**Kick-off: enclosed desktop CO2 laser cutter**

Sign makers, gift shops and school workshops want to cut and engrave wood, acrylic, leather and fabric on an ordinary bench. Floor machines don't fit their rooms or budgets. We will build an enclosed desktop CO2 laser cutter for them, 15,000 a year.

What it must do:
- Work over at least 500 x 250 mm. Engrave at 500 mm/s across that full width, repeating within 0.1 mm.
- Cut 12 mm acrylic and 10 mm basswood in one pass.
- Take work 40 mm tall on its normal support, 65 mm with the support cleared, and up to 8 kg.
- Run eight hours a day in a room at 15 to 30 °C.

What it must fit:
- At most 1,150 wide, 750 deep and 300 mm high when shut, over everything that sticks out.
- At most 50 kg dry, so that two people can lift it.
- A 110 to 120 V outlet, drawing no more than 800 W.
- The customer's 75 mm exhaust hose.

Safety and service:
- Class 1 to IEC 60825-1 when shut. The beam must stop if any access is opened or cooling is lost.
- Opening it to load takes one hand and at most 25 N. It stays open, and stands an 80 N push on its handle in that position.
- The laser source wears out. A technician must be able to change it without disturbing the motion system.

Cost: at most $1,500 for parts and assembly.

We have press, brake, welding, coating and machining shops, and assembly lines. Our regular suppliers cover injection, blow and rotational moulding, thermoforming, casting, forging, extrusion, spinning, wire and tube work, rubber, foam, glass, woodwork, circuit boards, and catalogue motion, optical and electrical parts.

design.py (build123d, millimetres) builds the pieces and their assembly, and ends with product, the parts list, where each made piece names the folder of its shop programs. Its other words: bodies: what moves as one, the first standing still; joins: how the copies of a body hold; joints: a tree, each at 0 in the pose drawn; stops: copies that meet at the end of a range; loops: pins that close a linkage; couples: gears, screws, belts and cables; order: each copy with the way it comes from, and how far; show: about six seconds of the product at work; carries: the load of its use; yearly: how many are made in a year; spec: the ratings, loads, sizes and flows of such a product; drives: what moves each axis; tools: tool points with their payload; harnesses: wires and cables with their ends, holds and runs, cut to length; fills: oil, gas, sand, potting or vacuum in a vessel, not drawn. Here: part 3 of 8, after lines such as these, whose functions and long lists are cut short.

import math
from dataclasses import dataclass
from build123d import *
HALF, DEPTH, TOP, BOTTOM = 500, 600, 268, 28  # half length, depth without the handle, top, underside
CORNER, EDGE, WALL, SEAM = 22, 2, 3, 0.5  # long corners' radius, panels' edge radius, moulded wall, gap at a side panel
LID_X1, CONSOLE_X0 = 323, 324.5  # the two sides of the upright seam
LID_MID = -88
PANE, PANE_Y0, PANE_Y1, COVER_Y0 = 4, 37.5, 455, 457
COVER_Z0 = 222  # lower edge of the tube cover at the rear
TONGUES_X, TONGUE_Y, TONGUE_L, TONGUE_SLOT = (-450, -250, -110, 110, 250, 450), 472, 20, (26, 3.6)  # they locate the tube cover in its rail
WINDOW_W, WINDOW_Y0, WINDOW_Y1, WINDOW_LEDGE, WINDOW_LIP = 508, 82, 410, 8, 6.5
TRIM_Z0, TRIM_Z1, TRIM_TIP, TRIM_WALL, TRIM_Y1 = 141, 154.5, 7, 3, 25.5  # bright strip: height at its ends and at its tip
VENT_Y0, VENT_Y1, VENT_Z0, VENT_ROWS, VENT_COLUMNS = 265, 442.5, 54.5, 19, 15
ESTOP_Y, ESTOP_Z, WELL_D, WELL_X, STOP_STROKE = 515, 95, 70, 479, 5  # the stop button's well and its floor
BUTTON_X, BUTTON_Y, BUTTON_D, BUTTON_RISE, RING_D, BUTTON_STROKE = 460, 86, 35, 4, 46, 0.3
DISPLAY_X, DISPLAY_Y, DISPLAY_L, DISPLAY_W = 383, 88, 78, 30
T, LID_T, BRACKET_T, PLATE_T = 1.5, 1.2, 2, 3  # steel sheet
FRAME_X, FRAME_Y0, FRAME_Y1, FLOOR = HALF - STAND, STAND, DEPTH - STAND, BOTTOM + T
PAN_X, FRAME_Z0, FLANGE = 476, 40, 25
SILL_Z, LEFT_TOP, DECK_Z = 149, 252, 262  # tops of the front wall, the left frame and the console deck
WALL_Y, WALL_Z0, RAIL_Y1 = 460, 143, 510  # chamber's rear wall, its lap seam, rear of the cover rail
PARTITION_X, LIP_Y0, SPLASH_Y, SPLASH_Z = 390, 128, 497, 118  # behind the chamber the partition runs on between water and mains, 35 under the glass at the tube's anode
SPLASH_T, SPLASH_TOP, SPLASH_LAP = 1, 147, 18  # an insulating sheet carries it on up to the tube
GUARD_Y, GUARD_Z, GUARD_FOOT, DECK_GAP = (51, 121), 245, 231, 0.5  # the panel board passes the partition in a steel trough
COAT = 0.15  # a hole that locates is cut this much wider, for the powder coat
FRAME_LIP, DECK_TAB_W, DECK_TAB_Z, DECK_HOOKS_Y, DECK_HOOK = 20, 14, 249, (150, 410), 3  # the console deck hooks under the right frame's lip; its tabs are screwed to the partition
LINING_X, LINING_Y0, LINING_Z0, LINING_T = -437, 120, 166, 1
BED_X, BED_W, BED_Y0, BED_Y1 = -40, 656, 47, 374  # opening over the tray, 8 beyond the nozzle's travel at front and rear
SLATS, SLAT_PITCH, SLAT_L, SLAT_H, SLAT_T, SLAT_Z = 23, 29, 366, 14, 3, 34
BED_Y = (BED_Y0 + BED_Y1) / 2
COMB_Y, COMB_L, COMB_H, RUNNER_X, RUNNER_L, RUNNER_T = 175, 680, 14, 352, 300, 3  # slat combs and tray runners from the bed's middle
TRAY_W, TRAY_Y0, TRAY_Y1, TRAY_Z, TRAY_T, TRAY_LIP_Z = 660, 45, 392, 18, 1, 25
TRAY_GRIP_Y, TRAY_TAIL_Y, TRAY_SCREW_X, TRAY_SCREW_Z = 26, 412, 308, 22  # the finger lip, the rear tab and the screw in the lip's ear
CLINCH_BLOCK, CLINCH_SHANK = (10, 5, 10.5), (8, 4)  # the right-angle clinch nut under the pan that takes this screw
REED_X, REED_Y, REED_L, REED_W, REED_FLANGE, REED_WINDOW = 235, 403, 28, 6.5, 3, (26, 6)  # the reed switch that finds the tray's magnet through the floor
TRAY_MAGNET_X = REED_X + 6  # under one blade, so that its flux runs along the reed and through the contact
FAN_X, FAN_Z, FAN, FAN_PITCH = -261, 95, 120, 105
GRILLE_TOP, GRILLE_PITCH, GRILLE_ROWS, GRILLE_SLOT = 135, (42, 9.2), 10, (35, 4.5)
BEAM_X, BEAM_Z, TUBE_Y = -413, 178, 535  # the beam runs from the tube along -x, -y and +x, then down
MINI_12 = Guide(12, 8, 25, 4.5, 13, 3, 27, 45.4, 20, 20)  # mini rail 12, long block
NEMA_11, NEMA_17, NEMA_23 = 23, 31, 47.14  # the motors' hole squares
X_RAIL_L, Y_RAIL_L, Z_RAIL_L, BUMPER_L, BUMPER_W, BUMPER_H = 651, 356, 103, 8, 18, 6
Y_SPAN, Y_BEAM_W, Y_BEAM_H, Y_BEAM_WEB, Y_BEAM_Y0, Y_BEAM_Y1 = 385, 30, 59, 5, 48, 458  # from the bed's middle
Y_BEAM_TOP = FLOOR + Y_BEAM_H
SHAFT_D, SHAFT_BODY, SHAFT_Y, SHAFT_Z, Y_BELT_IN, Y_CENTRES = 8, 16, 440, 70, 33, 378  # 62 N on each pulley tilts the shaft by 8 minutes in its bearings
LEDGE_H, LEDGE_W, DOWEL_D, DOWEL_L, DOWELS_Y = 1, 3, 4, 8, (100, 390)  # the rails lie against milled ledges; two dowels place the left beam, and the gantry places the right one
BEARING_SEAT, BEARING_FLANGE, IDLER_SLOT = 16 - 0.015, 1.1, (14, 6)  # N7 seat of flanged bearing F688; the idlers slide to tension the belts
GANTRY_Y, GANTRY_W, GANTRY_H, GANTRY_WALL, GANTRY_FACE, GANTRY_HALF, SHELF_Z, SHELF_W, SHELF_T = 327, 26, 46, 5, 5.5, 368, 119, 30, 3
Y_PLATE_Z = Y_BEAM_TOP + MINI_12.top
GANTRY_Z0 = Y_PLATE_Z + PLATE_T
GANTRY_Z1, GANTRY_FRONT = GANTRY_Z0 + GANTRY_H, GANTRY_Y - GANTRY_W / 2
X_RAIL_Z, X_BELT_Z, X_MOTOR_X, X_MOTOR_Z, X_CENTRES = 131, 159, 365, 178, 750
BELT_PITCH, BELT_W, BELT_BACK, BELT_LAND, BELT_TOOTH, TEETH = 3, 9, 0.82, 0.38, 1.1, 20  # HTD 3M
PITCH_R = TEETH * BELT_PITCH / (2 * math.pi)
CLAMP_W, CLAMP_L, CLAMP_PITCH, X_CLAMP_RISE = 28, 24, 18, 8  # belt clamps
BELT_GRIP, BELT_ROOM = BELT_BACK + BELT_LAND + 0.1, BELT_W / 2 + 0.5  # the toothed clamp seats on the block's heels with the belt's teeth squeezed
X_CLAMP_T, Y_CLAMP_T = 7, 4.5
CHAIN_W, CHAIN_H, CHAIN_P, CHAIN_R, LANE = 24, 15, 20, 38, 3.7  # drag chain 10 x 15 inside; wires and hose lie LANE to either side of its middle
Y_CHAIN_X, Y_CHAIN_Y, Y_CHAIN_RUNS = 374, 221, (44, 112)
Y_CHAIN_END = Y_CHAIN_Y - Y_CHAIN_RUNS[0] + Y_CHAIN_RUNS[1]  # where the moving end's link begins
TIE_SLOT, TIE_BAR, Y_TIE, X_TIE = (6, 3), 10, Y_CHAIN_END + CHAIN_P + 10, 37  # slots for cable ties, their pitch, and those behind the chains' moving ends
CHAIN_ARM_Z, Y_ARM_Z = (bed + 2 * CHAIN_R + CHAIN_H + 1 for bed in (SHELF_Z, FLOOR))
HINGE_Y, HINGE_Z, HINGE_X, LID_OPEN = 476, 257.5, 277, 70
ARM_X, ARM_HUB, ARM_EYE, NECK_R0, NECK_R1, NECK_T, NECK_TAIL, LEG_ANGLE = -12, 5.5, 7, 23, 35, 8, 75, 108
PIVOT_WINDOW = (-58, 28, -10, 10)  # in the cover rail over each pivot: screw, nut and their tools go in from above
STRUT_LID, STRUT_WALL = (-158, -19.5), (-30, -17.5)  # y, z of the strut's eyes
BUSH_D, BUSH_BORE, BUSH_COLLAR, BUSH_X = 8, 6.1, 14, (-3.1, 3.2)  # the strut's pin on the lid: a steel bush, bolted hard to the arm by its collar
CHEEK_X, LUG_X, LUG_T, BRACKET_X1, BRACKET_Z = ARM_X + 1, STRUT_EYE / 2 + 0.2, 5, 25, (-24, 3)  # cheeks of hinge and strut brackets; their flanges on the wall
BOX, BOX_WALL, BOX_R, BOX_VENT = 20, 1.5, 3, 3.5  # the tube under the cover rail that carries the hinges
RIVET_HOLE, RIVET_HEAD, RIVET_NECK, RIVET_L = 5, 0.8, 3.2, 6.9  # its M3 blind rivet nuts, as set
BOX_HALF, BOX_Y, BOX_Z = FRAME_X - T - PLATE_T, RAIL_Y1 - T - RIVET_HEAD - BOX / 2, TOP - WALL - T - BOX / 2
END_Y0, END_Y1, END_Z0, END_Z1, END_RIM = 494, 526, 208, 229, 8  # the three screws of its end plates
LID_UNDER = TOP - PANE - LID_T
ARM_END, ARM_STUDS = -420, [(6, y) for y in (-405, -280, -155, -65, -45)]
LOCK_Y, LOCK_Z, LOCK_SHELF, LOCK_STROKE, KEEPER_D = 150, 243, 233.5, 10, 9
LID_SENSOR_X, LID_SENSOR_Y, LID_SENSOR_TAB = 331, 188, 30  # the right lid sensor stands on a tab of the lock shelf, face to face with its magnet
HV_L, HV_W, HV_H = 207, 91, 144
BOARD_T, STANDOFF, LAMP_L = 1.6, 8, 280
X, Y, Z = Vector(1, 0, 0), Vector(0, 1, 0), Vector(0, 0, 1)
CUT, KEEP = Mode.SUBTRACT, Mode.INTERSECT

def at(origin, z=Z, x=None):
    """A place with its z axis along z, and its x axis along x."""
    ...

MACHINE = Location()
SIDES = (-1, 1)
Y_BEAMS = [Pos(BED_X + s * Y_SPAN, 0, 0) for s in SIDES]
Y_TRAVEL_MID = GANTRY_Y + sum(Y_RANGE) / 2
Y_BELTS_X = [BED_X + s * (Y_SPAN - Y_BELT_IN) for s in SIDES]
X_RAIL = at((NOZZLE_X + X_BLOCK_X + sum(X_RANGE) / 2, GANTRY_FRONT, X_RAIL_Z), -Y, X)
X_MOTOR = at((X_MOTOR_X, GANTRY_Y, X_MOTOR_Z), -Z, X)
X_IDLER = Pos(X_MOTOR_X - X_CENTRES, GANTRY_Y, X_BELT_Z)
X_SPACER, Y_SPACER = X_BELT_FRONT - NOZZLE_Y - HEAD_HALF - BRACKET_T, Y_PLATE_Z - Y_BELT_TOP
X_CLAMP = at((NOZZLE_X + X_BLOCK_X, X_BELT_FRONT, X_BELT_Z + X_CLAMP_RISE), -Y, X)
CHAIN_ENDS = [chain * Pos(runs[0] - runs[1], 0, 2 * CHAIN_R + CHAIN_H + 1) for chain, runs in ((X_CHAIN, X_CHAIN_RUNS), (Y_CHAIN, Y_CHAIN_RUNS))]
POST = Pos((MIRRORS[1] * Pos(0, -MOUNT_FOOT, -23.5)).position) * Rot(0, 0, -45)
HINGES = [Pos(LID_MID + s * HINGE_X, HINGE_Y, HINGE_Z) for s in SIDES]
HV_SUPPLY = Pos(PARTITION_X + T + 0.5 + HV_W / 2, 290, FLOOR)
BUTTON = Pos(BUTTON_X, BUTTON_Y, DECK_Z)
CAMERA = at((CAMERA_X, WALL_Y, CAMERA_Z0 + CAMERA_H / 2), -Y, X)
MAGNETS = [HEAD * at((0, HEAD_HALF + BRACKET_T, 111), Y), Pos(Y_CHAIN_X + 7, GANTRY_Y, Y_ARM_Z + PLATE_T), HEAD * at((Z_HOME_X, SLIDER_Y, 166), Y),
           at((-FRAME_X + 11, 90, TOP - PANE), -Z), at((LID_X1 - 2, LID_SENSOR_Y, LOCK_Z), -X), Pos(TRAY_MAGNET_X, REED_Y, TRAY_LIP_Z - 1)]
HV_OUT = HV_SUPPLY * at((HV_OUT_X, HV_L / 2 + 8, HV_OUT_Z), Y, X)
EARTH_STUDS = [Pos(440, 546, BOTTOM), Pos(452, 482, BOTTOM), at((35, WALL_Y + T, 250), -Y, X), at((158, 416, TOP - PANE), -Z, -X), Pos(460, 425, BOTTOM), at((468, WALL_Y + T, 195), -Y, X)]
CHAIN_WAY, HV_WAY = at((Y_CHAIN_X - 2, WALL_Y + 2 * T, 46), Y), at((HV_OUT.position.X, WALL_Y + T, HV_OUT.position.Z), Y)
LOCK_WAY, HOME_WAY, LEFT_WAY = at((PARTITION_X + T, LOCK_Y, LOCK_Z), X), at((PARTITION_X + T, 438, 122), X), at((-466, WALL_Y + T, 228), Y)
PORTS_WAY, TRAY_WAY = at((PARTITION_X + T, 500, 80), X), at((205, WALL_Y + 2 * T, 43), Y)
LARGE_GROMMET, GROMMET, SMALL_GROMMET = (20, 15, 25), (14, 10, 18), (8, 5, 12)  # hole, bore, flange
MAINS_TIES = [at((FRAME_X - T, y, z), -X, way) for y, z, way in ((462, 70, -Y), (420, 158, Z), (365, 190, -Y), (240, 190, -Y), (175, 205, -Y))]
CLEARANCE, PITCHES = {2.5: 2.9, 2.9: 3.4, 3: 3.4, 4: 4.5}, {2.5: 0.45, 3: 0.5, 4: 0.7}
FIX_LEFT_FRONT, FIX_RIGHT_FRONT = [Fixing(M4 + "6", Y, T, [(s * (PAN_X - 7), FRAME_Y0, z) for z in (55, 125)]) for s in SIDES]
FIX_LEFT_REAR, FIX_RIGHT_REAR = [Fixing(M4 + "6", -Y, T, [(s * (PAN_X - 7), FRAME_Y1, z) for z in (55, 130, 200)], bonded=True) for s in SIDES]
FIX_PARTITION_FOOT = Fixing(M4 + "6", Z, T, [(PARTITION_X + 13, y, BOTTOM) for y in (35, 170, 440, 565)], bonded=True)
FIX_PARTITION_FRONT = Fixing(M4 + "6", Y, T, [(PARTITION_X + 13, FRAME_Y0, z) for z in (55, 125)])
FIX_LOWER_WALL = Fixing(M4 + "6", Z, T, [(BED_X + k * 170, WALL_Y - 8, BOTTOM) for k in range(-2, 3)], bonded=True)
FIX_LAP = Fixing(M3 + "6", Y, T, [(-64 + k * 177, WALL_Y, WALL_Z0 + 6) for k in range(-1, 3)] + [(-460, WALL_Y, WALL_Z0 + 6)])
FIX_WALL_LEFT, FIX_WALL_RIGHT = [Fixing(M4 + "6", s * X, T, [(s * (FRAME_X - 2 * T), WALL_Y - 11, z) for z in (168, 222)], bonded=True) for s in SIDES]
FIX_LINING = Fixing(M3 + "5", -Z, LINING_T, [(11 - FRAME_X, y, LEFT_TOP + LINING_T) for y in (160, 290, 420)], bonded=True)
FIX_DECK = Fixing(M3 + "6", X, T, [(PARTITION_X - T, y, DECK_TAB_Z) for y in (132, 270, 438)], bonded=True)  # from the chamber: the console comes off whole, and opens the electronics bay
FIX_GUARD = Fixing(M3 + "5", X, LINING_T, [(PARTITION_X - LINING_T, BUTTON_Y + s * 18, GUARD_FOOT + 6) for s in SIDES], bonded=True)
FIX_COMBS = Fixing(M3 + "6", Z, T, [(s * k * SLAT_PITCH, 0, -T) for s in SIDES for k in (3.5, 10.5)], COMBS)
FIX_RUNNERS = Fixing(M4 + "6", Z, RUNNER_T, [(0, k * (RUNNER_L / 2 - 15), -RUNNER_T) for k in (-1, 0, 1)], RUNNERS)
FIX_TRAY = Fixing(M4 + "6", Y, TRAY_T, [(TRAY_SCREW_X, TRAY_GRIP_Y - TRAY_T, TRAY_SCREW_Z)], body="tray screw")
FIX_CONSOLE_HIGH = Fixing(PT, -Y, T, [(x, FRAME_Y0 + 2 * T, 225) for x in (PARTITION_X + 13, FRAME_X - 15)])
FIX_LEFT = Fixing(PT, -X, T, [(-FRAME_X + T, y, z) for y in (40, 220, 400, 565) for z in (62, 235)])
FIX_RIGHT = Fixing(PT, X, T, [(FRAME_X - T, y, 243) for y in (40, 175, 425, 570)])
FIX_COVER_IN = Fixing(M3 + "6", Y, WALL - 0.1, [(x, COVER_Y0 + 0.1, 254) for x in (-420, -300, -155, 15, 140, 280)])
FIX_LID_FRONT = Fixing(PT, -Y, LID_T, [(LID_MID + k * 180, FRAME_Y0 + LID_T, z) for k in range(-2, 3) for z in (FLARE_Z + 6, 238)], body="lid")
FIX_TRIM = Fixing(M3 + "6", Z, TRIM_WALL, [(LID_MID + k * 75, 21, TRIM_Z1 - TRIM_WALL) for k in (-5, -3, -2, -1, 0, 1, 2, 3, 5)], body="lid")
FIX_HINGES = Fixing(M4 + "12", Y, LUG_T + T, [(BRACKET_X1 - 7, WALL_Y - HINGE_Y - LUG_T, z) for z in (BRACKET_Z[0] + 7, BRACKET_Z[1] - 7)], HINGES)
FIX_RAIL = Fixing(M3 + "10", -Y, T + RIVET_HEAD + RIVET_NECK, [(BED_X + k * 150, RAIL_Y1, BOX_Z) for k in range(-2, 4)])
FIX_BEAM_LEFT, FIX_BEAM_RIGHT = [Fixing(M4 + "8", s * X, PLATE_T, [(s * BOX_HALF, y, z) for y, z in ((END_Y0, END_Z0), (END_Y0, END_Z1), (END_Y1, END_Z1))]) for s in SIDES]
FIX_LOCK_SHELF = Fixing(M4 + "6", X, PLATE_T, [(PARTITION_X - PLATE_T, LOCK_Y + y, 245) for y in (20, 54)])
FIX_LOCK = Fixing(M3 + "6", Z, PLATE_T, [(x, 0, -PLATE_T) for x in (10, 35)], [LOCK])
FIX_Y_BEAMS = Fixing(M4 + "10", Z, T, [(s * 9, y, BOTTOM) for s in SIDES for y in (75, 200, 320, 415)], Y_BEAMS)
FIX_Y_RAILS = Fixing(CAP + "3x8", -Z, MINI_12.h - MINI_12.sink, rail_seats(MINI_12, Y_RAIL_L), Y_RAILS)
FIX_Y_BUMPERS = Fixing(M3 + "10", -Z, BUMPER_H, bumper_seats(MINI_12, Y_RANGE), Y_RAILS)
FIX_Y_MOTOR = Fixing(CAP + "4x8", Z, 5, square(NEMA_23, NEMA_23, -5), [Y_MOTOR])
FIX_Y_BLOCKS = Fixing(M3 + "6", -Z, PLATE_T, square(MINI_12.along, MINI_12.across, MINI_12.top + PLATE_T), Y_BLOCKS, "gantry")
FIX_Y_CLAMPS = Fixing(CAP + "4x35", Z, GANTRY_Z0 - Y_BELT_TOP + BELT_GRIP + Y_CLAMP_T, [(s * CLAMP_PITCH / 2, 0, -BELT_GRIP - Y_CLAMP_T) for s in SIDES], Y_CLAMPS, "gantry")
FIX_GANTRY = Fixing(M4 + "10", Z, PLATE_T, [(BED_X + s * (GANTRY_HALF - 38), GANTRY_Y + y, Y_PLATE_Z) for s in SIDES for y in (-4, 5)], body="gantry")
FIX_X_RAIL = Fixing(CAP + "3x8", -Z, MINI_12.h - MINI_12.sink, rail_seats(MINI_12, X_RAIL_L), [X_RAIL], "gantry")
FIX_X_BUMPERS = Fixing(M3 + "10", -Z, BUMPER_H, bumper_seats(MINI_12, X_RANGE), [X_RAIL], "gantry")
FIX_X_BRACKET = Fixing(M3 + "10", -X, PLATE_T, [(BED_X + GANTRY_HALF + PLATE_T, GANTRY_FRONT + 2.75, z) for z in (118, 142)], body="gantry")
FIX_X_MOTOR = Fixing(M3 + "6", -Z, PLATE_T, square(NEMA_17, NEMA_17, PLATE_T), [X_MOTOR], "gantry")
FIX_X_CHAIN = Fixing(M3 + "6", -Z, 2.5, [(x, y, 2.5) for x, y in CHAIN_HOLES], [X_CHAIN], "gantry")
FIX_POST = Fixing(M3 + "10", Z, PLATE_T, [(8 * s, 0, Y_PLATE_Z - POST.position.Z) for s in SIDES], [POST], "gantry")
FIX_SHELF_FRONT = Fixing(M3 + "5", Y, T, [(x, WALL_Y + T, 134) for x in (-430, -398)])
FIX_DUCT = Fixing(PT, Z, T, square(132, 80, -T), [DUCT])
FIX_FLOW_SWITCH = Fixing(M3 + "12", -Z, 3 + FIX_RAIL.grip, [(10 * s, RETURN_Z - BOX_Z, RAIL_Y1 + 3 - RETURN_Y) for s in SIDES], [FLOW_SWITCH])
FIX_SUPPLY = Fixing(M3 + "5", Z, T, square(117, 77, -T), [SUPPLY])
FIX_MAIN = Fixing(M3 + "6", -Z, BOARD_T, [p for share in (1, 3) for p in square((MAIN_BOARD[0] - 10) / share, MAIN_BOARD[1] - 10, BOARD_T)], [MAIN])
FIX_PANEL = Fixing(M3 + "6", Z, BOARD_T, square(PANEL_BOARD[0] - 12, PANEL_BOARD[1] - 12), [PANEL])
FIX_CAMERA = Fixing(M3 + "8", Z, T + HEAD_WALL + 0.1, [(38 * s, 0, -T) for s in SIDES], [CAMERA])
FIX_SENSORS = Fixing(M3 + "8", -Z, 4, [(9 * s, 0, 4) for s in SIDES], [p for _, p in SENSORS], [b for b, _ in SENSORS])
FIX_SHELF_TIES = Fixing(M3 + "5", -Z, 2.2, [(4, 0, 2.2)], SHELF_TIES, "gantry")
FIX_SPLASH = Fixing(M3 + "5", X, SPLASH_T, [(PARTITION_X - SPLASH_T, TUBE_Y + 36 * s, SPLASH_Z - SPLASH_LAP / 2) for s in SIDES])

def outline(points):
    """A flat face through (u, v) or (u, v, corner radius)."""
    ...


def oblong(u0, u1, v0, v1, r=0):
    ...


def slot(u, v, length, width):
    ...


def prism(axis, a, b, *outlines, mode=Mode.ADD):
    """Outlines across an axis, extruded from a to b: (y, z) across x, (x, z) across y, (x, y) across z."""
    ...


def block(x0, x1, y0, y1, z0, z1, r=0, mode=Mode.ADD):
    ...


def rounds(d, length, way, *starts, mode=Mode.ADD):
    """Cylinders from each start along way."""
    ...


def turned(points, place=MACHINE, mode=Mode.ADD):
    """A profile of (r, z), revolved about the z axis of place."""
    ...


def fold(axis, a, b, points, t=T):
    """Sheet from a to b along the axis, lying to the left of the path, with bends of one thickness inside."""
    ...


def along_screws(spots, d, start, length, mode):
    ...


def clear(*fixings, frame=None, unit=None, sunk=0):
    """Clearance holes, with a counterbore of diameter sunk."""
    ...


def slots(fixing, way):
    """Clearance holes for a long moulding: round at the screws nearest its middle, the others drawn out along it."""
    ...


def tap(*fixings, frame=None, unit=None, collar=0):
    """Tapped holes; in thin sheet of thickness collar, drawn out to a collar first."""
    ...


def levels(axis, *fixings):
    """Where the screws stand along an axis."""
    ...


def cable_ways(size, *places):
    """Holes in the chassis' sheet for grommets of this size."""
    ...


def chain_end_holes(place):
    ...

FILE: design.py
def side_frame(s, top, front_top, top_span):
    """A side wall with flanges turned in at the front, the rear and the top."""
    x, inner, y0, y1 = s * FRAME_X, s * (FRAME_X - FLANGE), FRAME_Y0 + T, FRAME_Y1 - T
    prism("x", x, x - s * T, [(y0 + 2 * T, FRAME_Z0), (y1 - 2 * T, FRAME_Z0), (y1 - 2 * T, top - 2 * T, 8), (y0 + 2 * T, top - 2 * T, 8)])
    fold("z", FRAME_Z0, front_top, [(inner, y0), (x, y0), (x, y0 + 10)][::s])
    fold("z", FRAME_Z0, COVER_Z0 - 7, [(x, y1 - 10), (x, y1), (inner, y1)][::s])
    fold("y", *top_span, [(x, top - 10), (x, top), (x - s * FRAME_LIP, top)][::s])


def make_left_frame():
    with BuildPart() as frame:
        side_frame(-1, LEFT_TOP, TRIM_Z0 - 2, (45, WALL_Y - 25))
        slots(FIX_LEFT, Y)
        tap(FIX_LEFT_FRONT, FIX_LEFT_REAR, FIX_WALL_LEFT, FIX_BEAM_LEFT, FIX_LINING, collar=T)
        tap(FIX_SENSORS, frame=MACHINE, unit=3, collar=T)
    return frame.part


def make_left_lining():
    t, top = LINING_T, LEFT_TOP + LINING_T
    with BuildPart() as lining:  # keeps beam and sparks off the wires on the left frame, and shades the lamp; in front of it a key reaches the gantry's mirror
        fold("y", LINING_Y0, WALL_Y - SEAM, [(LINING_X - 12, LINING_Z0), (LINING_X, LINING_Z0), (LINING_X, top), (2 * T - FRAME_X, top)], t)
        block(-HALF, LINING_X - 16, 0, 145, LEFT_TOP, top, 4, CUT)  # round the lid sensor and its lead
        clear(FIX_LINING)
    return lining.part

def make_right_frame():
    y0, y1, arch, vent = HV_SUPPLY.position.Y - HV_L / 2 - 4.5, HV_OUT.position.Y + 4.5, FLOOR + HV_H + 4.5, 147
    with BuildPart() as frame:  # the HV supply slides out through the arch
        side_frame(1, DECK_Z - T, 238, (LIP_Y0, WALL_Y - 25))
        prism("x", FRAME_X - T, FRAME_X, oblong(55, 160, 65, 228, 8), oblong(190, 410, 204, 232, 8),
              [(y0, 0), (VENT_Y1 + 5, 0), (VENT_Y1 + 5, vent, 8), (y1, vent, 8), (y1, arch, 8), (y0, arch, 8)], mode=CUT)
        rounds(WELL_D + 12, T, -X, (FRAME_X, ESTOP_Y, ESTOP_Z), mode=CUT)
        with Locations(*[p * Pos(0, s * TIE_BAR / 2, 0) for p in MAINS_TIES for s in SIDES]):
            add(Solid.extrude(outline(slot(0, 0, *TIE_SLOT)), -Z * T), mode=CUT)
        slots(FIX_RIGHT, Y)
        clear(FIX_CONSOLE_HIGH)
        tap(FIX_RIGHT_FRONT, FIX_RIGHT_REAR, FIX_WALL_RIGHT, FIX_BEAM_RIGHT, collar=T)
    return frame.part


def make_partition():
    x, y0, y1, low, top = PARTITION_X, FRAME_Y0 + T, FRAME_Y1 - T - SEAM, FLOOR + 2 * T, DECK_Z - T
    edge, root, lip_end, notch = top - DECK_GAP, top - 2 * T, WALL_Y - 10, GUARD_Z + 5
    with BuildPart() as wall:  # closes the electronics bay up to the console deck
        prism("x", x, x + T, [(y0 + 2 * T, low + 2), (y0 + 2 * T + 2, low), (y1, low), (y1, SPLASH_Z), (SPLASH_Y, SPLASH_Z, 5), (SPLASH_Y - 20, WALL_Z0 - 3, 5), (WALL_Y - SEAM, WALL_Z0 - 3),
                              (WALL_Y - SEAM, edge), (lip_end + 2, edge), (lip_end + 2, root), (LIP_Y0 - 2, root), (LIP_Y0 - 2, edge),
                              (GUARD_Y[1] - 3, edge), (GUARD_Y[1] - 3, notch), (GUARD_Y[0] + 3, notch), (GUARD_Y[0] + 3, edge), (y0 + 2 * T + 10, edge), (y0 + 2 * T, edge - 10)])
        for span in ((25, 185), (SHAFT_Y - 26, y1 - 3)):
            fold("y", *span, [(x, FLOOR + 10), (x, FLOOR), (x + 22, FLOOR)])
        fold("y", LIP_Y0, lip_end, [(x + 22, top), (x, top), (x, top - 10)])
        fold("z", FRAME_Z0, edge - 13, [(x, y0 + 10), (x, y0), (x + 22, y0)])
        rounds(38.2 + COAT, T, X, (x, SHAFT_Y, SHAFT_Z), mode=CUT)  # NEMA 23 mount
        cable_ways(GROMMET, LOCK_WAY, HOME_WAY)
        cable_ways(LARGE_GROMMET, PORTS_WAY)
        rounds(4.2, T, X, *[p.position - X * (STANDOFF + BOARD_T) for p in FIX_MAIN.placed], mode=CUT)
        clear(FIX_SUPPLY, FIX_CONSOLE_HIGH, frame=MACHINE)
        tap(FIX_PARTITION_FOOT, FIX_PARTITION_FRONT, FIX_LOCK_SHELF, FIX_Y_MOTOR, FIX_DECK, FIX_GUARD, FIX_SPLASH, frame=MACHINE, collar=T)
        tap(FIX_SENSORS, frame=MACHINE, unit=1, collar=T)
    return wall.part


SPLASH_PLAN = oblong(SPLASH_Y - 10, FRAME_Y1 - 2 * T, SPLASH_Z - SPLASH_LAP, SPLASH_TOP, 3)


def make_splash_guard():
    with BuildPart() as guard:  # lies on the partition's wet side
        prism("x", PARTITION_X - SPLASH_T, PARTITION_X, SPLASH_PLAN)
        clear(FIX_SPLASH)
    return guard.part


def make_board_guard():
    t, left, (y0, y1), top = LINING_T, LID_X1 + DECK_HOOK + 1, GUARD_Y, DECK_Z - T - DECK_GAP
    with BuildPart() as guard:  # keeps fingers and soot from the panel board, and from its notch in the partition
        fold("x", left + 3.5, PARTITION_X - 2 * t, [(y0, top), (y0, GUARD_Z), (y1, GUARD_Z), (y1, top)], t)
        fold("y", y0 + 3 * t, y1 - 3 * t, [(left, DECK_Z - 9 - DECK_GAP), (left, GUARD_Z), (PARTITION_X - t, GUARD_Z), (PARTITION_X - t, GUARD_FOOT)], t)
        clear(FIX_GUARD)
    return guard.part


def make_lower_wall():
    y = WALL_Y + 2 * T
    with BuildPart() as wall:
        block(2 * T + 1 - FRAME_X, PARTITION_X - 0.5, y - T, y, FLOOR + 2 * T, WALL_Z0 + 11)
        fold("x", BED_X - Y_SPAN + 20, BED_X + Y_SPAN - 20, [(y - 20, FLOOR), (y, FLOOR), (y, FLOOR + 10)])
        prism("y", y - T, y, *[slot(FAN_X + k * GRILLE_PITCH[0], GRILLE_TOP - row * GRILLE_PITCH[1], *GRILLE_SLOT) for k in (-1, 0, 1) for row in range(GRILLE_ROWS)], mode=CUT)
        prism("y", y - T, y, *[oblong(PARTITION_X - 5, PARTITION_X, SHAFT_Z + s * NEMA_23 / 2 - 4, SHAFT_Z + s * NEMA_23 / 2 + 4) for s in SIDES], mode=CUT)  # round the Y motor's screws
        cable_ways(LARGE_GROMMET, CHAIN_WAY)
        cable_ways(GROMMET, TRAY_WAY)
        clear(FIX_DUCT, FIX_SHELF_FRONT, frame=MACHINE)
        tap(FIX_LOWER_WALL, FIX_LAP, collar=T)
    return wall.part


def make_upper_wall():
    top, x, rest = TOP - WALL, FRAME_X - T, math.radians(LEG_ANGLE - LID_OPEN)
    slot_z = HINGE_Z - (HINGE_Y - WALL_Y - T) * math.tan(rest) + (ARM_HUB + 1.2) / math.cos(rest)  # clear of the open lid's arms
    with BuildPart() as wall:
        fold("x", 2 * T - x, x - 2 * T, [(RAIL_Y1, BOX_Z - 6.5), (RAIL_Y1, top), (WALL_Y, top), (WALL_Y, WALL_Z0)])
        fold("z", WALL_Z0 + 13, LEFT_TOP - 2 * T, [(x, WALL_Y - 20), (x, WALL_Y + T), (-x, WALL_Y + T), (-x, WALL_Y - 20)])
        rounds(15, T, Y, (BEAM_X, WALL_Y, BEAM_Z), mode=CUT)  # the beam's way
        rounds(12, T, Y, CAMERA.position, mode=CUT)
        rounds(4, T, -Y, EARTH_STUDS[2].position, EARTH_STUDS[5].position, mode=CUT)
        prism("z", top - T, top, *[slot(u, TONGUE_Y, *TONGUE_SLOT) for u in TONGUES_X], mode=CUT)
        with Locations(*HINGES):
            block(*PIVOT_WINDOW, 0, top - HINGE_Z, 5, CUT)
        cable_ways(GROMMET, LEFT_WAY)
        cable_ways(SMALL_GROMMET, HV_WAY)
        prism("y", WALL_Y, WALL_Y + T, *[oblong(h.position.X + ARM_X - NECK_T - 2, h.position.X + ARM_X + 2, HINGE_Z - NECK_R1 + 2, slot_z) for h in HINGES],
              oblong(PARTITION_X + 12, PARTITION_X + 45, 174, 238, 8), mode=CUT)
        clear(FIX_LAP, FIX_WALL_LEFT, FIX_WALL_RIGHT, FIX_HINGES, FIX_RAIL, FIX_CAMERA, FIX_FLOW_SWITCH, frame=MACHINE)
        tap(FIX_COVER_IN, collar=T)
    return wall.part


def make_console_deck():
    under, half, lip, low, cut = DECK_Z - T, DECK_TAB_W / 2, FRAME_X - FRAME_LIP, DECK_Z - 10, 2
    left, throat, toe = LID_X1 + DECK_HOOK + 1, lip - SEAM, DECK_TAB_Z - 6
    with BuildPart() as deck:
        fold("y", PANE_Y0 + 1, PANE_Y1 - 1, [(HALF - WALL - 1, DECK_Z), (left, DECK_Z), (left, DECK_Z - 9)])
        block(DISPLAY_X - DISPLAY_L / 2 - 1, DISPLAY_X + DISPLAY_L / 2 + 1, DISPLAY_Y - DISPLAY_W / 2 - 1, DISPLAY_Y + DISPLAY_W / 2 + 1, under, DECK_Z, 1, CUT)
        rounds(RING_D - 3, T, -Z, BUTTON.position, mode=CUT)
        rounds(4.2, T, -Z, *[p.position + Z * (STANDOFF + BOARD_T) for p in FIX_PANEL.placed], mode=CUT)
        for y in levels("y", FIX_DECK):
            block(PARTITION_X - 2 * T, PARTITION_X + under - toe + cut, y - half - cut, y + half + cut, under, DECK_Z, mode=CUT)
            fold("y", y - half, y + half, [(PARTITION_X, toe), (PARTITION_X, DECK_Z), (PARTITION_X - 10, DECK_Z)])
        for y in DECK_HOOKS_Y:
            block(throat - DECK_TAB_W - cut, lip + DECK_HOOK + cut, y - 2 * T, y + under - low + cut, under, DECK_Z, mode=CUT)
            fold("x", throat - DECK_TAB_W, throat, [(y, low), (y, DECK_Z), (y - 10, DECK_Z)])
            prism("y", y - T, y, [(throat, low), (lip + DECK_HOOK, low, 1), (lip + DECK_HOOK, under - T - 0.6, 1), (throat, under - T - 0.2)])
        clear(FIX_DECK)
    return deck.part


SILL_PAD_PLAN, SILL_PAD_T = oblong(-50, 50, -4, 4, 2), TRIM_Z1 - TRIM_WALL - SILL_Z


def make_sill_pad():
    with BuildPart() as pad:  # the lid shuts on it
        prism("z", 0, SILL_PAD_T, SILL_PAD_PLAN)
    return pad.part


def make_slat_comb():
    inner, outer, notch = BED_Y1 - BED_Y + 1 - COMB_Y, SLAT_L / 2 + SEAM + T - COMB_Y, SLAT_T / 2 + 0.1 + COAT
    with BuildPart() as comb:  # a channel: the slats stand in its notched wall and end against the other
        fold("x", -COMB_L / 2, COMB_L / 2, [(inner, COMB_H), (inner, 0), (outer, 0), (outer, COMB_H)])
        prism("y", inner, inner + T, *[oblong(x - notch, x + notch, SLAT_Z - FLOOR, COMB_H) for x in slat_places()], mode=CUT)
        tap(FIX_COMBS, collar=T)
    return comb.part


def slat_places():
    return [(k - (SLATS - 1) / 2) * SLAT_PITCH for k in range(SLATS)]


SLAT_SECTION = [(-SLAT_T / 2, 0, 0.4), (SLAT_T / 2, 0, 0.4), (SLAT_T / 2, SLAT_H - 3), (0.6, SLAT_H, 0.4), (-0.6, SLAT_H, 0.4), (-SLAT_T / 2, SLAT_H - 3)]
RUNNER_SHELF, RUNNER_REACH = TRAY_LIP_Z - BOTTOM, TRAY_W / 2 + 3 - RUNNER_X
RUNNER_SECTION = [(u, v, 0.4) for u, v in ((7, 0), (7, -RUNNER_T), (-7, -RUNNER_T), (-7, RUNNER_SHELF - 2.5), (RUNNER_REACH, RUNNER_SHELF - 2.5), (RUNNER_REACH, RUNNER_SHELF),
                                           (-11, RUNNER_SHELF), (-11, 0))]


def make_slat():
    with BuildPart() as slat:  # a narrow crest reflects little of the beam
        prism("y", -SLAT_L / 2, SLAT_L / 2, SLAT_SECTION)
    return slat.part


def make_tray_runner():
    with BuildPart() as runner:
        prism("y", -RUNNER_L / 2, RUNNER_L / 2, RUNNER_SECTION)
        clear(FIX_RUNNERS)
    return runner.part


def make_tray():
    x0, x1, t, lip, rim, low, ear = BED_X - TRAY_W / 2, BED_X + TRAY_W / 2, TRAY_T, 10.5, TRAY_LIP_Z, TRAY_SCREW_Z - 5, TRAY_SCREW_X + 6
    root = TRAY_SCREW_X - CLINCH_BLOCK[0] / 2 - SEAM
    with BuildPart() as tray:  # fingers hook behind the lip at its front
        fold("y", TRAY_Y0 + 2 * t, TRAY_Y1 - 2 * t, [(x0 - lip, rim), (x0, rim), (x0, TRAY_Z), (x1, TRAY_Z), (x1, rim), (x1 + lip, rim)], t)
        fold("x", x0 + 3 * t, x1 - 3 * t, [(TRAY_GRIP_Y, low), (TRAY_GRIP_Y, rim), (TRAY_Y0, rim), (TRAY_Y0, TRAY_Z), (TRAY_Y1, TRAY_Z), (TRAY_Y1, rim), (TRAY_TAIL_Y, rim)], t)
        fold("x", x1 - 3 * t, root, [(TRAY_GRIP_Y, low), (TRAY_GRIP_Y, rim), (TRAY_Y0 - 4 * t, rim)], t)  # the angle runs on to the nut and stiffens the ear
        prism("y", TRAY_GRIP_Y - t, TRAY_GRIP_Y, [(root, low), (ear, low, 2), (ear, low + 10, 2), (root + 1.5 * t, low + 10, 2), (root + 1.5 * t, rim - t), (root, rim - t)])
        rounds(10.1 + COAT, t, Z, (TRAY_MAGNET_X, REED_Y, rim), mode=CUT)  # the interlock's magnet is glued in
        clear(FIX_TRAY)
    return tray.part


# ================================================================ lid
def make_lid_frame():
    t, top, x0, x1 = LID_T, TOP - PANE, WALL + 1 - HALF, LID_X1 - 2
    half, low, back = WINDOW_W / 2 - WINDOW_LEDGE, top - WINDOW_LIP, PANE_Y1 - 2
    w0, w1, v0, v1 = LID_MID - half, LID_MID + half, WINDOW_Y0 + WINDOW_LEDGE, WINDOW_Y1 - WINDOW_LEDGE
    with BuildPart() as frame:
        fold("y", PANE_Y0 + 1, back - 12, [(x1, top - 12), (x1, top), (x0, top), (x0, top - 10)], t)
        fold("y", LOCK_Y - 15, LOCK_Y + 48, [(x1, LOCK_Z - KEEPER_D), (x1, top), (x1 - 10, top)], t)  # the lock's keeper
        fold("x", x0 + 16, x1 - 4, [(back, HINGE_Z), (back, top), (FRAME_Y0 + 16, top), (FRAME_Y0, top - 16), (FRAME_Y0, TRIM_Z1), (TRIM_Y1, TRIM_Z1)], t)
        fold("y", CORNER - 2, back, [(x0 + 14, top), (x0, top), (x0, top - 10)], t)  # the flanges run on into the corners and keep the light in
        fold("x", x1 - 4, LID_X1, [(back, HINGE_Z), (back, top), (back - 10, top)], t)
        prism("x", x1 - t, x1, oblong(back - 12, back - t - SEAM, top - 12, top - 6))
        block(w0 - 2 * t, w1 + 2 * t, v0 - 2 * t, v1 + 2 * t, top - t, top, 2 * t, CUT)
        fold("y", v0 + WINDOW_LIP, v1 - WINDOW_LIP, [(w0, low), (w0, top), (w0 - 10, top)], t)
        fold("y", v0 + WINDOW_LIP, v1 - WINDOW_LIP, [(w1 + 10, top), (w1, top), (w1, low)], t)
        fold("x", w0 + t, w1 - t, [(v0, low), (v0, top), (v0 - 10, top)], t)
        fold("x", w0 + t, w1 - t, [(v1 + 10, top), (v1, top), (v1, low)], t)
        rounds(KEEPER_D, t, -X, (x1, LOCK_Y, LOCK_Z), mode=CUT)
        rounds(4, t, -Z, *[p.position for p in stud_places() + [EARTH_STUDS[3]]], mode=CUT)
        for seat in MAGNETS[3:5]:  # the interlocks' magnets are glued in
            turned(oblong(0, (10.1 + COAT) / 2, 0, t), seat, CUT)
        slots(FIX_LID_FRONT, X)
        tap(FIX_TRIM, collar=t)
    return frame.part


def stud_places():
    return [h * at((x, y, TOP - PANE - HINGE_Z), -Z) for h in HINGES for x, y in ARM_STUDS]


def make_hinge_neck():
    leg, top, reach = math.radians(LEG_ANGLE), -1, NECK_R1 - ARM_HUB - 0.2
    knee, low = Vector(-math.cos(leg), -math.sin(leg)), top + NECK_R0 - NECK_R1
    with BuildPart() as neck:  # reaches under the tube cover's edge; its tail is welded to the arm
        with BuildSketch(Plane.YZ.offset(ARM_X)) as blade:
            Circle(NECK_R1)
            Circle(NECK_R0, mode=CUT)
            Polygon((0, top), (-60, top), (-60, -60), (60 * knee.X, 60 * knee.Y), align=None, mode=KEEP)
            with Locations(Pos(knee * reach / 2) * Rot(0, 0, LEG_ANGLE)):
                SlotCenterToCenter(reach, 2 * ARM_HUB)
            add(outline([(-NECK_R0 - 1, top), (-NECK_TAIL, top, 4), (-NECK_TAIL, low, 4), (-NECK_R0 - 1, low)]))
            fillet([v for v in blade.vertices() if v.X < knee.X * NECK_R0 and min(abs(math.hypot(v.X, v.Y) - r) for r in (NECK_R0, NECK_R1)) < 0.01], 4)
        extrude(amount=-NECK_T)
        rounds(ARM_EYE, NECK_T, -X, (ARM_X, 0, 0), mode=CUT)
    return neck.part


def make_hinge_arm():
    t, top, (eye_y, eye_z) = PLATE_T, LID_UNDER - HINGE_Z, STRUT_LID
    with BuildPart() as arm:
        prism("x", ARM_X, ARM_X + t, [(-NECK_R1, top - 2 * t), (ARM_END, top - 2 * t), (ARM_END, -6, 3), (eye_y - 20, -12, 8), (eye_y - 7, eye_z - 8, 8), (eye_y + 7, eye_z - 8, 8),
                                      (eye_y + 20, -14, 8), (-NECK_R1, -16, 3)])
        fold("y", ARM_END, -NECK_R1, [(14, top), (ARM_X, top), (ARM_X, top - 2 * t - 1)], t)
        rounds(BUSH_BORE + 0.1, t, X, (ARM_X, eye_y, eye_z), mode=CUT)
        rounds(CLEARANCE[4], t, -Z, *[(x, y, top) for x, y in ARM_STUDS], mode=CUT)
    return arm.part


BUSH_OUTSIDE = [(BUSH_D / 2, BUSH_X[1]), (BUSH_D / 2, BUSH_X[0]), (BUSH_COLLAR / 2, BUSH_X[0]), (BUSH_COLLAR / 2, ARM_X + PLATE_T)]


def make_strut_bush():
    with BuildPart() as bush:
        turned([(BUSH_BORE / 2, BUSH_X[1]), *BUSH_OUTSIDE, (BUSH_BORE / 2, ARM_X + PLATE_T)])
    return bush.part


RIVET_NUTS = [p * Pos(0, 0, RIVET_NECK - f.grip) for f in (FIX_RAIL, FIX_FLOW_SWITCH) for p in f.placed]


def make_hinge_beam():
    with BuildPart() as beam:  # takes the struts' and the lid's moment to the side frames
        with BuildSketch(Plane.YZ), Locations((BOX_Y, BOX_Z)):
            RectangleRounded(BOX, BOX, BOX_R)
            RectangleRounded(BOX - 2 * BOX_WALL, BOX - 2 * BOX_WALL, BOX_R - BOX_WALL, mode=CUT)
        extrude(amount=BOX_HALF, both=True)
        rounds(BOX_VENT, BOX_WALL, Z, (0, BOX_Y, BOX_Z - BOX / 2), mode=CUT)
        along_screws(RIVET_NUTS, RIVET_HOLE, 0, BOX_WALL, CUT)
    return beam.part


def make_beam_end():
    land, top, low, back = BOX / 2 + 3.5, BOX_Z + BOX / 2, END_Z0 - END_RIM, END_Y1 + END_RIM
    with BuildPart() as plate:
        prism("x", BOX_HALF, BOX_HALF + PLATE_T, [(BOX_Y - land, low, 3), (END_Y0 + END_RIM, low, 6), (back, END_Z1 - END_RIM, 6), (back, END_Z1 + END_RIM, 6),
                                                  (BOX_Y + land, top, 3), (BOX_Y - land, top, 3)])
        clear(FIX_BEAM_RIGHT)
    return plate.part


def make_hinge_bracket():
    wall, front, under, low = WALL_Y + T - HINGE_Y, BOX_Y - BOX / 2 - HINGE_Y, BOX_Z - BOX / 2 - HINGE_Z, BRACKET_Z[0] - 6
    with BuildPart() as bracket:  # both cheeks are welded to the beam's front, and the heel to its underside
        fold("z", low, 4.5, [(CHEEK_X, front), (CHEEK_X, wall), (BRACKET_X1 + 9, wall), (BRACKET_X1 + 9, front)], PLATE_T)
        prism("x", CHEEK_X, CHEEK_X + PLATE_T, [(front, low), (front + BOX - BOX_R, under - 6, 3), (front + BOX - BOX_R, under), (front, under)])
        rounds(5, PLATE_T, X, (CHEEK_X, 0, 0), mode=CUT)
        tap(FIX_HINGES, collar=PLATE_T)
    return bracket.part


def make_strut_bracket():
    t, wall, (z0, z1), (eye_y, eye_z) = LUG_T, WALL_Y - HINGE_Y, BRACKET_Z, STRUT_WALL
    r, root, tip, low = eye_z - z0, wall - 2 * t, eye_y - 10, -2
    with BuildPart() as bracket:
        fold("z", z0, z1, [(BRACKET_X1, wall), (LUG_X, wall), (LUG_X, tip)], t)
        prism("x", LUG_X, BRACKET_X1, [(wall, z0), (wall, z1), (root, z1), (root, low), (tip, eye_z + 3, r), (tip, z0, r)], mode=KEEP)
        block(LUG_X, LUG_X + 2 * t, root, wall, low, z1, mode=CUT)  # clears the lid's rear flange
        rounds(5, t, X, (LUG_X, eye_y, eye_z), mode=CUT)
        clear(FIX_HINGES)
    return bracket.part


def make_lock_shelf():
    t, front, back, (y0, y1) = PLATE_T, LOCK_Y - 14, LOCK_Y + 62, (LID_SENSOR_Y + s * LID_SENSOR_TAB / 2 for s in SIDES)
    left, step, right = CONSOLE_X0 + 1, LID_SENSOR_X + 2 * t, PARTITION_X - 2 * t
    with BuildPart() as shelf:  # holds the bolt against 100 N on the lid's handle
        prism("z", LOCK_SHELF - t, LOCK_SHELF, [(left, front), (right, front), (right, back), (step, back), (step, y0 - 2 * t, 2), (left, y0 - 2 * t, 2)])
        fold("y", y0, y1, [(LID_SENSOR_X, LOCK_Z + 7), (LID_SENSOR_X, LOCK_SHELF - t), (step + 4, LOCK_SHELF - t)], t)
        fold("y", LOCK_Y + 12, back, [(PARTITION_X - 10, LOCK_SHELF - t), (PARTITION_X, LOCK_SHELF - t), (PARTITION_X, 257)], t)
        clear(FIX_LOCK_SHELF, FIX_LOCK, frame=MACHINE)
        tap(FIX_SENSORS, frame=MACHINE, unit=4)
    return shelf.part


# ================================================================ Y axis and gantry
def y_beam_section(stock=0):
    """With a ledge for the rail, and stock on the faces that are milled."""
    w, web, z0, z1, ledge = Y_BEAM_W / 2, Y_BEAM_WEB / 2, FLOOR, Y_BEAM_TOP, stock - MINI_12.w / 2
    side = [(w, z0, 0.5), (w, z0 + 2 * web, 0.5), (web, z0 + 2 * web, 1), (web, z1 - 2 * web, 1), (w, z1 - 2 * web, 0.5)]
    pad = [(BUMPER_W / 2 + stock, z1), (BUMPER_W / 2, z1 + stock)] if stock else []
    return side + [(w, z1, 0.5), *pad, (ledge, z1 + stock), (ledge, z1 + LEDGE_H), (-w, z1 + LEDGE_H, 0.5)] + [(-p[0], *p[1:]) for p in side[::-1]]


def make_y_beam():
    web = Y_BEAM_WEB / 2
    with BuildPart() as beam:
        prism("y", Y_BEAM_Y0, Y_BEAM_Y1, y_beam_section())
        for span in ((Y_BEAM_Y0, Y_TRAVEL_MID - Y_RAIL_L / 2), (Y_TRAVEL_MID + Y_RAIL_L / 2, Y_BEAM_Y1)):  # room for the bumpers
            block(-Y_BEAM_W, 0, *span, Y_BEAM_TOP, Y_BEAM_TOP + LEDGE_H, mode=CUT)
        rounds(DOWEL_D - 0.01, DOWEL_L - 1, Z, *[(0, y, FLOOR) for y in DOWELS_Y], mode=CUT)
        rounds(BEARING_SEAT, Y_BEAM_WEB, X, (-web, SHAFT_Y, SHAFT_Z), mode=CUT)
        prism("x", -web, web, slot(SHAFT_Y - Y_CENTRES, SHAFT_Z, *IDLER_SLOT), mode=CUT)
        tap(FIX_Y_BEAMS)
        tap(FIX_Y_RAILS, FIX_Y_BUMPERS, frame=Y_BEAMS[0], unit=0)
    return beam.part


def make_bumper():
    with BuildPart() as bumper:  # butts against a rail's end and catches the carriage
        block(-BUMPER_L / 2, BUMPER_L / 2, -BUMPER_W / 2, BUMPER_W / 2, 0, BUMPER_H, 1)
        rounds(CLEARANCE[3], BUMPER_H, Z, (0, 0, 0), mode=CUT)
    return bumper.part


SHAFT_X0, SHAFT_X1 = BED_X - Y_SPAN - 6, PARTITION_X - 22
SHAFT_FIT = SHAFT_D - 0.02
SHAFT_SHOULDERS = [x - s * 7 - SHAFT_X0 for s, x in zip(SIDES, Y_BELTS_X)]  # just inside the pulleys


def make_cross_shaft():
    r, body, end, (a, b) = SHAFT_FIT / 2, SHAFT_BODY / 2, SHAFT_X1 - SHAFT_X0, SHAFT_SHOULDERS
    with BuildPart() as shaft:
        turned([(0, 0), (r - 0.5, 0), (r, 0.5), (r, a), (body - 0.5, a), (body, a + 0.5), (body, b - 0.5), (body - 0.5, b), (r, b), (r, end - 0.5), (r - 0.5, end), (0, end)])
    return shaft.part


def y_plate(k, points):
    prism("z", Y_PLATE_Z, GANTRY_Z0, points)
    clear(FIX_Y_BLOCKS, FIX_Y_CLAMPS, frame=MACHINE, unit=k)
    clear(FIX_GANTRY)

def make_left_carriage_plate():
    x0, x1, y0, y1, arm = BED_X - Y_SPAN - 20, BED_X - GANTRY_HALF + 46, GANTRY_Y - 22, GANTRY_Y + 22, POST.position.Y - 16
    with BuildPart() as plate:
        y_plate(0, [(x0, arm, 5), (x0 + 34, arm, 5), (x0 + 34, y0, 5), (x1, y0, 3), (x1, y1, 3), (x0, y1, 5)])
        clear(FIX_POST, frame=MACHINE)
    return plate.part


def make_right_carriage_plate():
    t, x0, x1, y0, y1, mouth = PLATE_T, BED_X + GANTRY_HALF - 46, Y_CHAIN_X - CHAIN_W / 2 - 1, GANTRY_Y - 22, GANTRY_Y + 22, Y_CHAIN_END + CHAIN_P
    riser = x1 - 2
    with BuildPart() as plate:  # its arm reaches over the Y chain's moving end; wires and hose are tied to it behind the chain
        y_plate(1, [(x0, y0, 3), (x1 - 20, y0, 2), (x1 - 20, Y_CHAIN_END, 3), (riser - 2 * t, Y_CHAIN_END), (riser - 2 * t, mouth + t), (x1, mouth + t, 2), (x1, y1, 3), (x0, y1, 3)])
        fold("y", Y_CHAIN_END, mouth, [(riser - 10, Y_PLATE_Z), (riser, Y_PLATE_Z), (riser, Y_ARM_Z), (Y_CHAIN_X, Y_ARM_Z)], t)
        block(Y_CHAIN_X - 7, Y_CHAIN_X + CHAIN_W / 2, Y_CHAIN_END, GANTRY_Y + 5, Y_ARM_Z, Y_ARM_Z + t, 3)
        prism("z", Y_ARM_Z, Y_ARM_Z + t, slot(Y_CHAIN_X, Y_TIE, *TIE_SLOT[::-1]), mode=CUT)
        chain_end_holes(CHAIN_ENDS[1])
    return plate.part


X_LEDGE_Z = X_RAIL_Z - MINI_12.w / 2


def gantry_section(stock=0):
    """The outline, with a shelf for the X chain, a ledge for the rail and stock on the faces that are milled; and the void."""
    y0, y1, z0, z1, seat = GANTRY_FRONT, GANTRY_FRONT + GANTRY_W, GANTRY_Z0, GANTRY_Z1, X_RAIL_Z + BUMPER_W / 2
    pad = [(y0, seat + stock), (y0 - stock, seat)] if stock else []
    ledge = [(y0 - stock, X_LEDGE_Z + stock), (y0 - LEDGE_H, X_LEDGE_Z + stock), (y0 - LEDGE_H, X_LEDGE_Z - LEDGE_W), (y0, X_LEDGE_Z - LEDGE_W)]
    return ([(y0, z0, 0.5), (y1, z0, 0.5), (y1, SHELF_Z - SHELF_T, 1), (y1 + SHELF_W, SHELF_Z - SHELF_T, 0.5), (y1 + SHELF_W, SHELF_Z, 0.5), (y1, SHELF_Z, 1), (y1, z1, 0.5), (y0, z1, 0.5), *pad, *ledge],
            oblong(y0 + GANTRY_FACE, y1 - 3, z0 + GANTRY_WALL, z1 - GANTRY_WALL, 1.5))


def make_gantry_beam():
    outside, void = gantry_section()
    with BuildPart() as beam:
        prism("x", BED_X - GANTRY_HALF, BED_X + GANTRY_HALF, outside)
        prism("x", -HALF, HALF, void, mode=CUT)
        for span in ((-HALF, X_RAIL.position.X - X_RAIL_L / 2), (X_RAIL.position.X + X_RAIL_L / 2, HALF)):  # room for the bumpers
            block(*span, GANTRY_FRONT - LEDGE_H, GANTRY_FRONT, GANTRY_Z0, GANTRY_Z1, mode=CUT)
        tap(FIX_GANTRY, FIX_Y_CLAMPS, FIX_X_RAIL, FIX_X_BUMPERS, FIX_X_BRACKET, FIX_X_CHAIN, FIX_SHELF_TIES, frame=MACHINE)
        tap(FIX_SENSORS, frame=MACHINE, unit=0)
        prism("z", GANTRY_Z1 - GANTRY_WALL, GANTRY_Z1, slot(X_IDLER.position.X, GANTRY_Y, *IDLER_SLOT), mode=CUT)
    return beam.part


def make_x_motor_bracket():
    x, half = BED_X + GANTRY_HALF, PITCH_R + BELT_BACK + 1.5
    with BuildPart() as bracket:  # holds the motor beyond the head's travel; the belt runs through its window
        fold("y", GANTRY_Y - 21, GANTRY_Y + 21, [(X_MOTOR_X + 21, X_MOTOR_Z), (x, X_MOTOR_Z), (x, GANTRY_Z0 + 7)], PLATE_T)
        prism("x", x, x + PLATE_T, oblong(GANTRY_Y - half, GANTRY_Y + half, X_BELT_Z - 6, X_BELT_Z + 6, 1.5), mode=CUT)
        rounds(22.1 + COAT, PLATE_T, -Z, X_MOTOR.position, mode=CUT)  # NEMA 17 mount
        clear(FIX_X_BRACKET, FIX_X_MOTOR, frame=MACHINE)
    return bracket.part


Y_BLOCK_SECTION = [(s * u, v, 0.5) for s in SIDES for u, v in ((CLAMP_W / 2, Y_SPACER), (CLAMP_W / 2, -BELT_GRIP), (BELT_ROOM, -BELT_GRIP), (BELT_ROOM, 0))[::-s]]
X_BLOCK_SECTION = [(u, v, 0.5) for u, v in ((-CLAMP_L / 2, X_SPACER), (-CLAMP_L / 2, 0), (BELT_ROOM - X_CLAMP_RISE, 0), (BELT_ROOM - X_CLAMP_RISE, -BELT_GRIP),
                                            (CLAMP_L / 2, -BELT_GRIP), (CLAMP_L / 2, X_SPACER))]
CLAMP_HOLES = [(s * CLAMP_PITCH / 2, 0, -BELT_GRIP) for s in SIDES]


def make_y_belt_block():
    with BuildPart() as spacer:
        prism("y", -CLAMP_L / 2, CLAMP_L / 2, Y_BLOCK_SECTION)
        rounds(CLEARANCE[4], Y_SPACER + BELT_GRIP, Z, *CLAMP_HOLES, mode=CUT)
    return spacer.part


def make_x_belt_block():
    with BuildPart() as spacer:
        prism("x", -CLAMP_W / 2, CLAMP_W / 2, X_BLOCK_SECTION)
        rounds(CLEARANCE[4], X_SPACER + BELT_GRIP, Z, *CLAMP_HOLES, mode=CUT)
    return spacer.part


def clamp_section(length, thick, from_pulley):
    """A clamp plate with a tooth for each gap of the belt."""
    top, floor, half = -BELT_GRIP, 0.2 - BELT_GRIP - BELT_TOOTH, length / 2
    gaps = [u for u in (from_pulley % BELT_PITCH + k * BELT_PITCH for k in range(-6, 6)) if abs(u) <= half - 1]
    teeth = [p for u in gaps for p in ((u - 0.9, floor), (u - 0.6, top, 0.3), (u + 0.6, top, 0.3), (u + 0.9, floor))]
    return [(-half, floor), *teeth, (half, floor), (half, top - thick, 0.5), (-half, top - thick, 0.5)]


Y_CLAMP_SECTION, X_CLAMP_SECTION = clamp_section(CLAMP_L, Y_CLAMP_T, SHAFT_Y - GANTRY_Y), clamp_section(CLAMP_W, X_CLAMP_T, X_MOTOR_X - X_CLAMP.position.X)


def make_y_belt_clamp():
    with BuildPart() as clamp:
        prism("x", -CLAMP_W / 2, CLAMP_W / 2, Y_CLAMP_SECTION)
        rounds(CLEARANCE[4], Y_CLAMP_T, -Z, *CLAMP_HOLES, mode=CUT)
    return clamp.part


def make_x_belt_clamp():
    with BuildPart() as clamp:
        prism("y", -CLAMP_L / 2, CLAMP_L / 2, X_CLAMP_SECTION)
        rounds(4, X_CLAMP_T, -Z, *CLAMP_HOLES, mode=CUT)
    return clamp.part
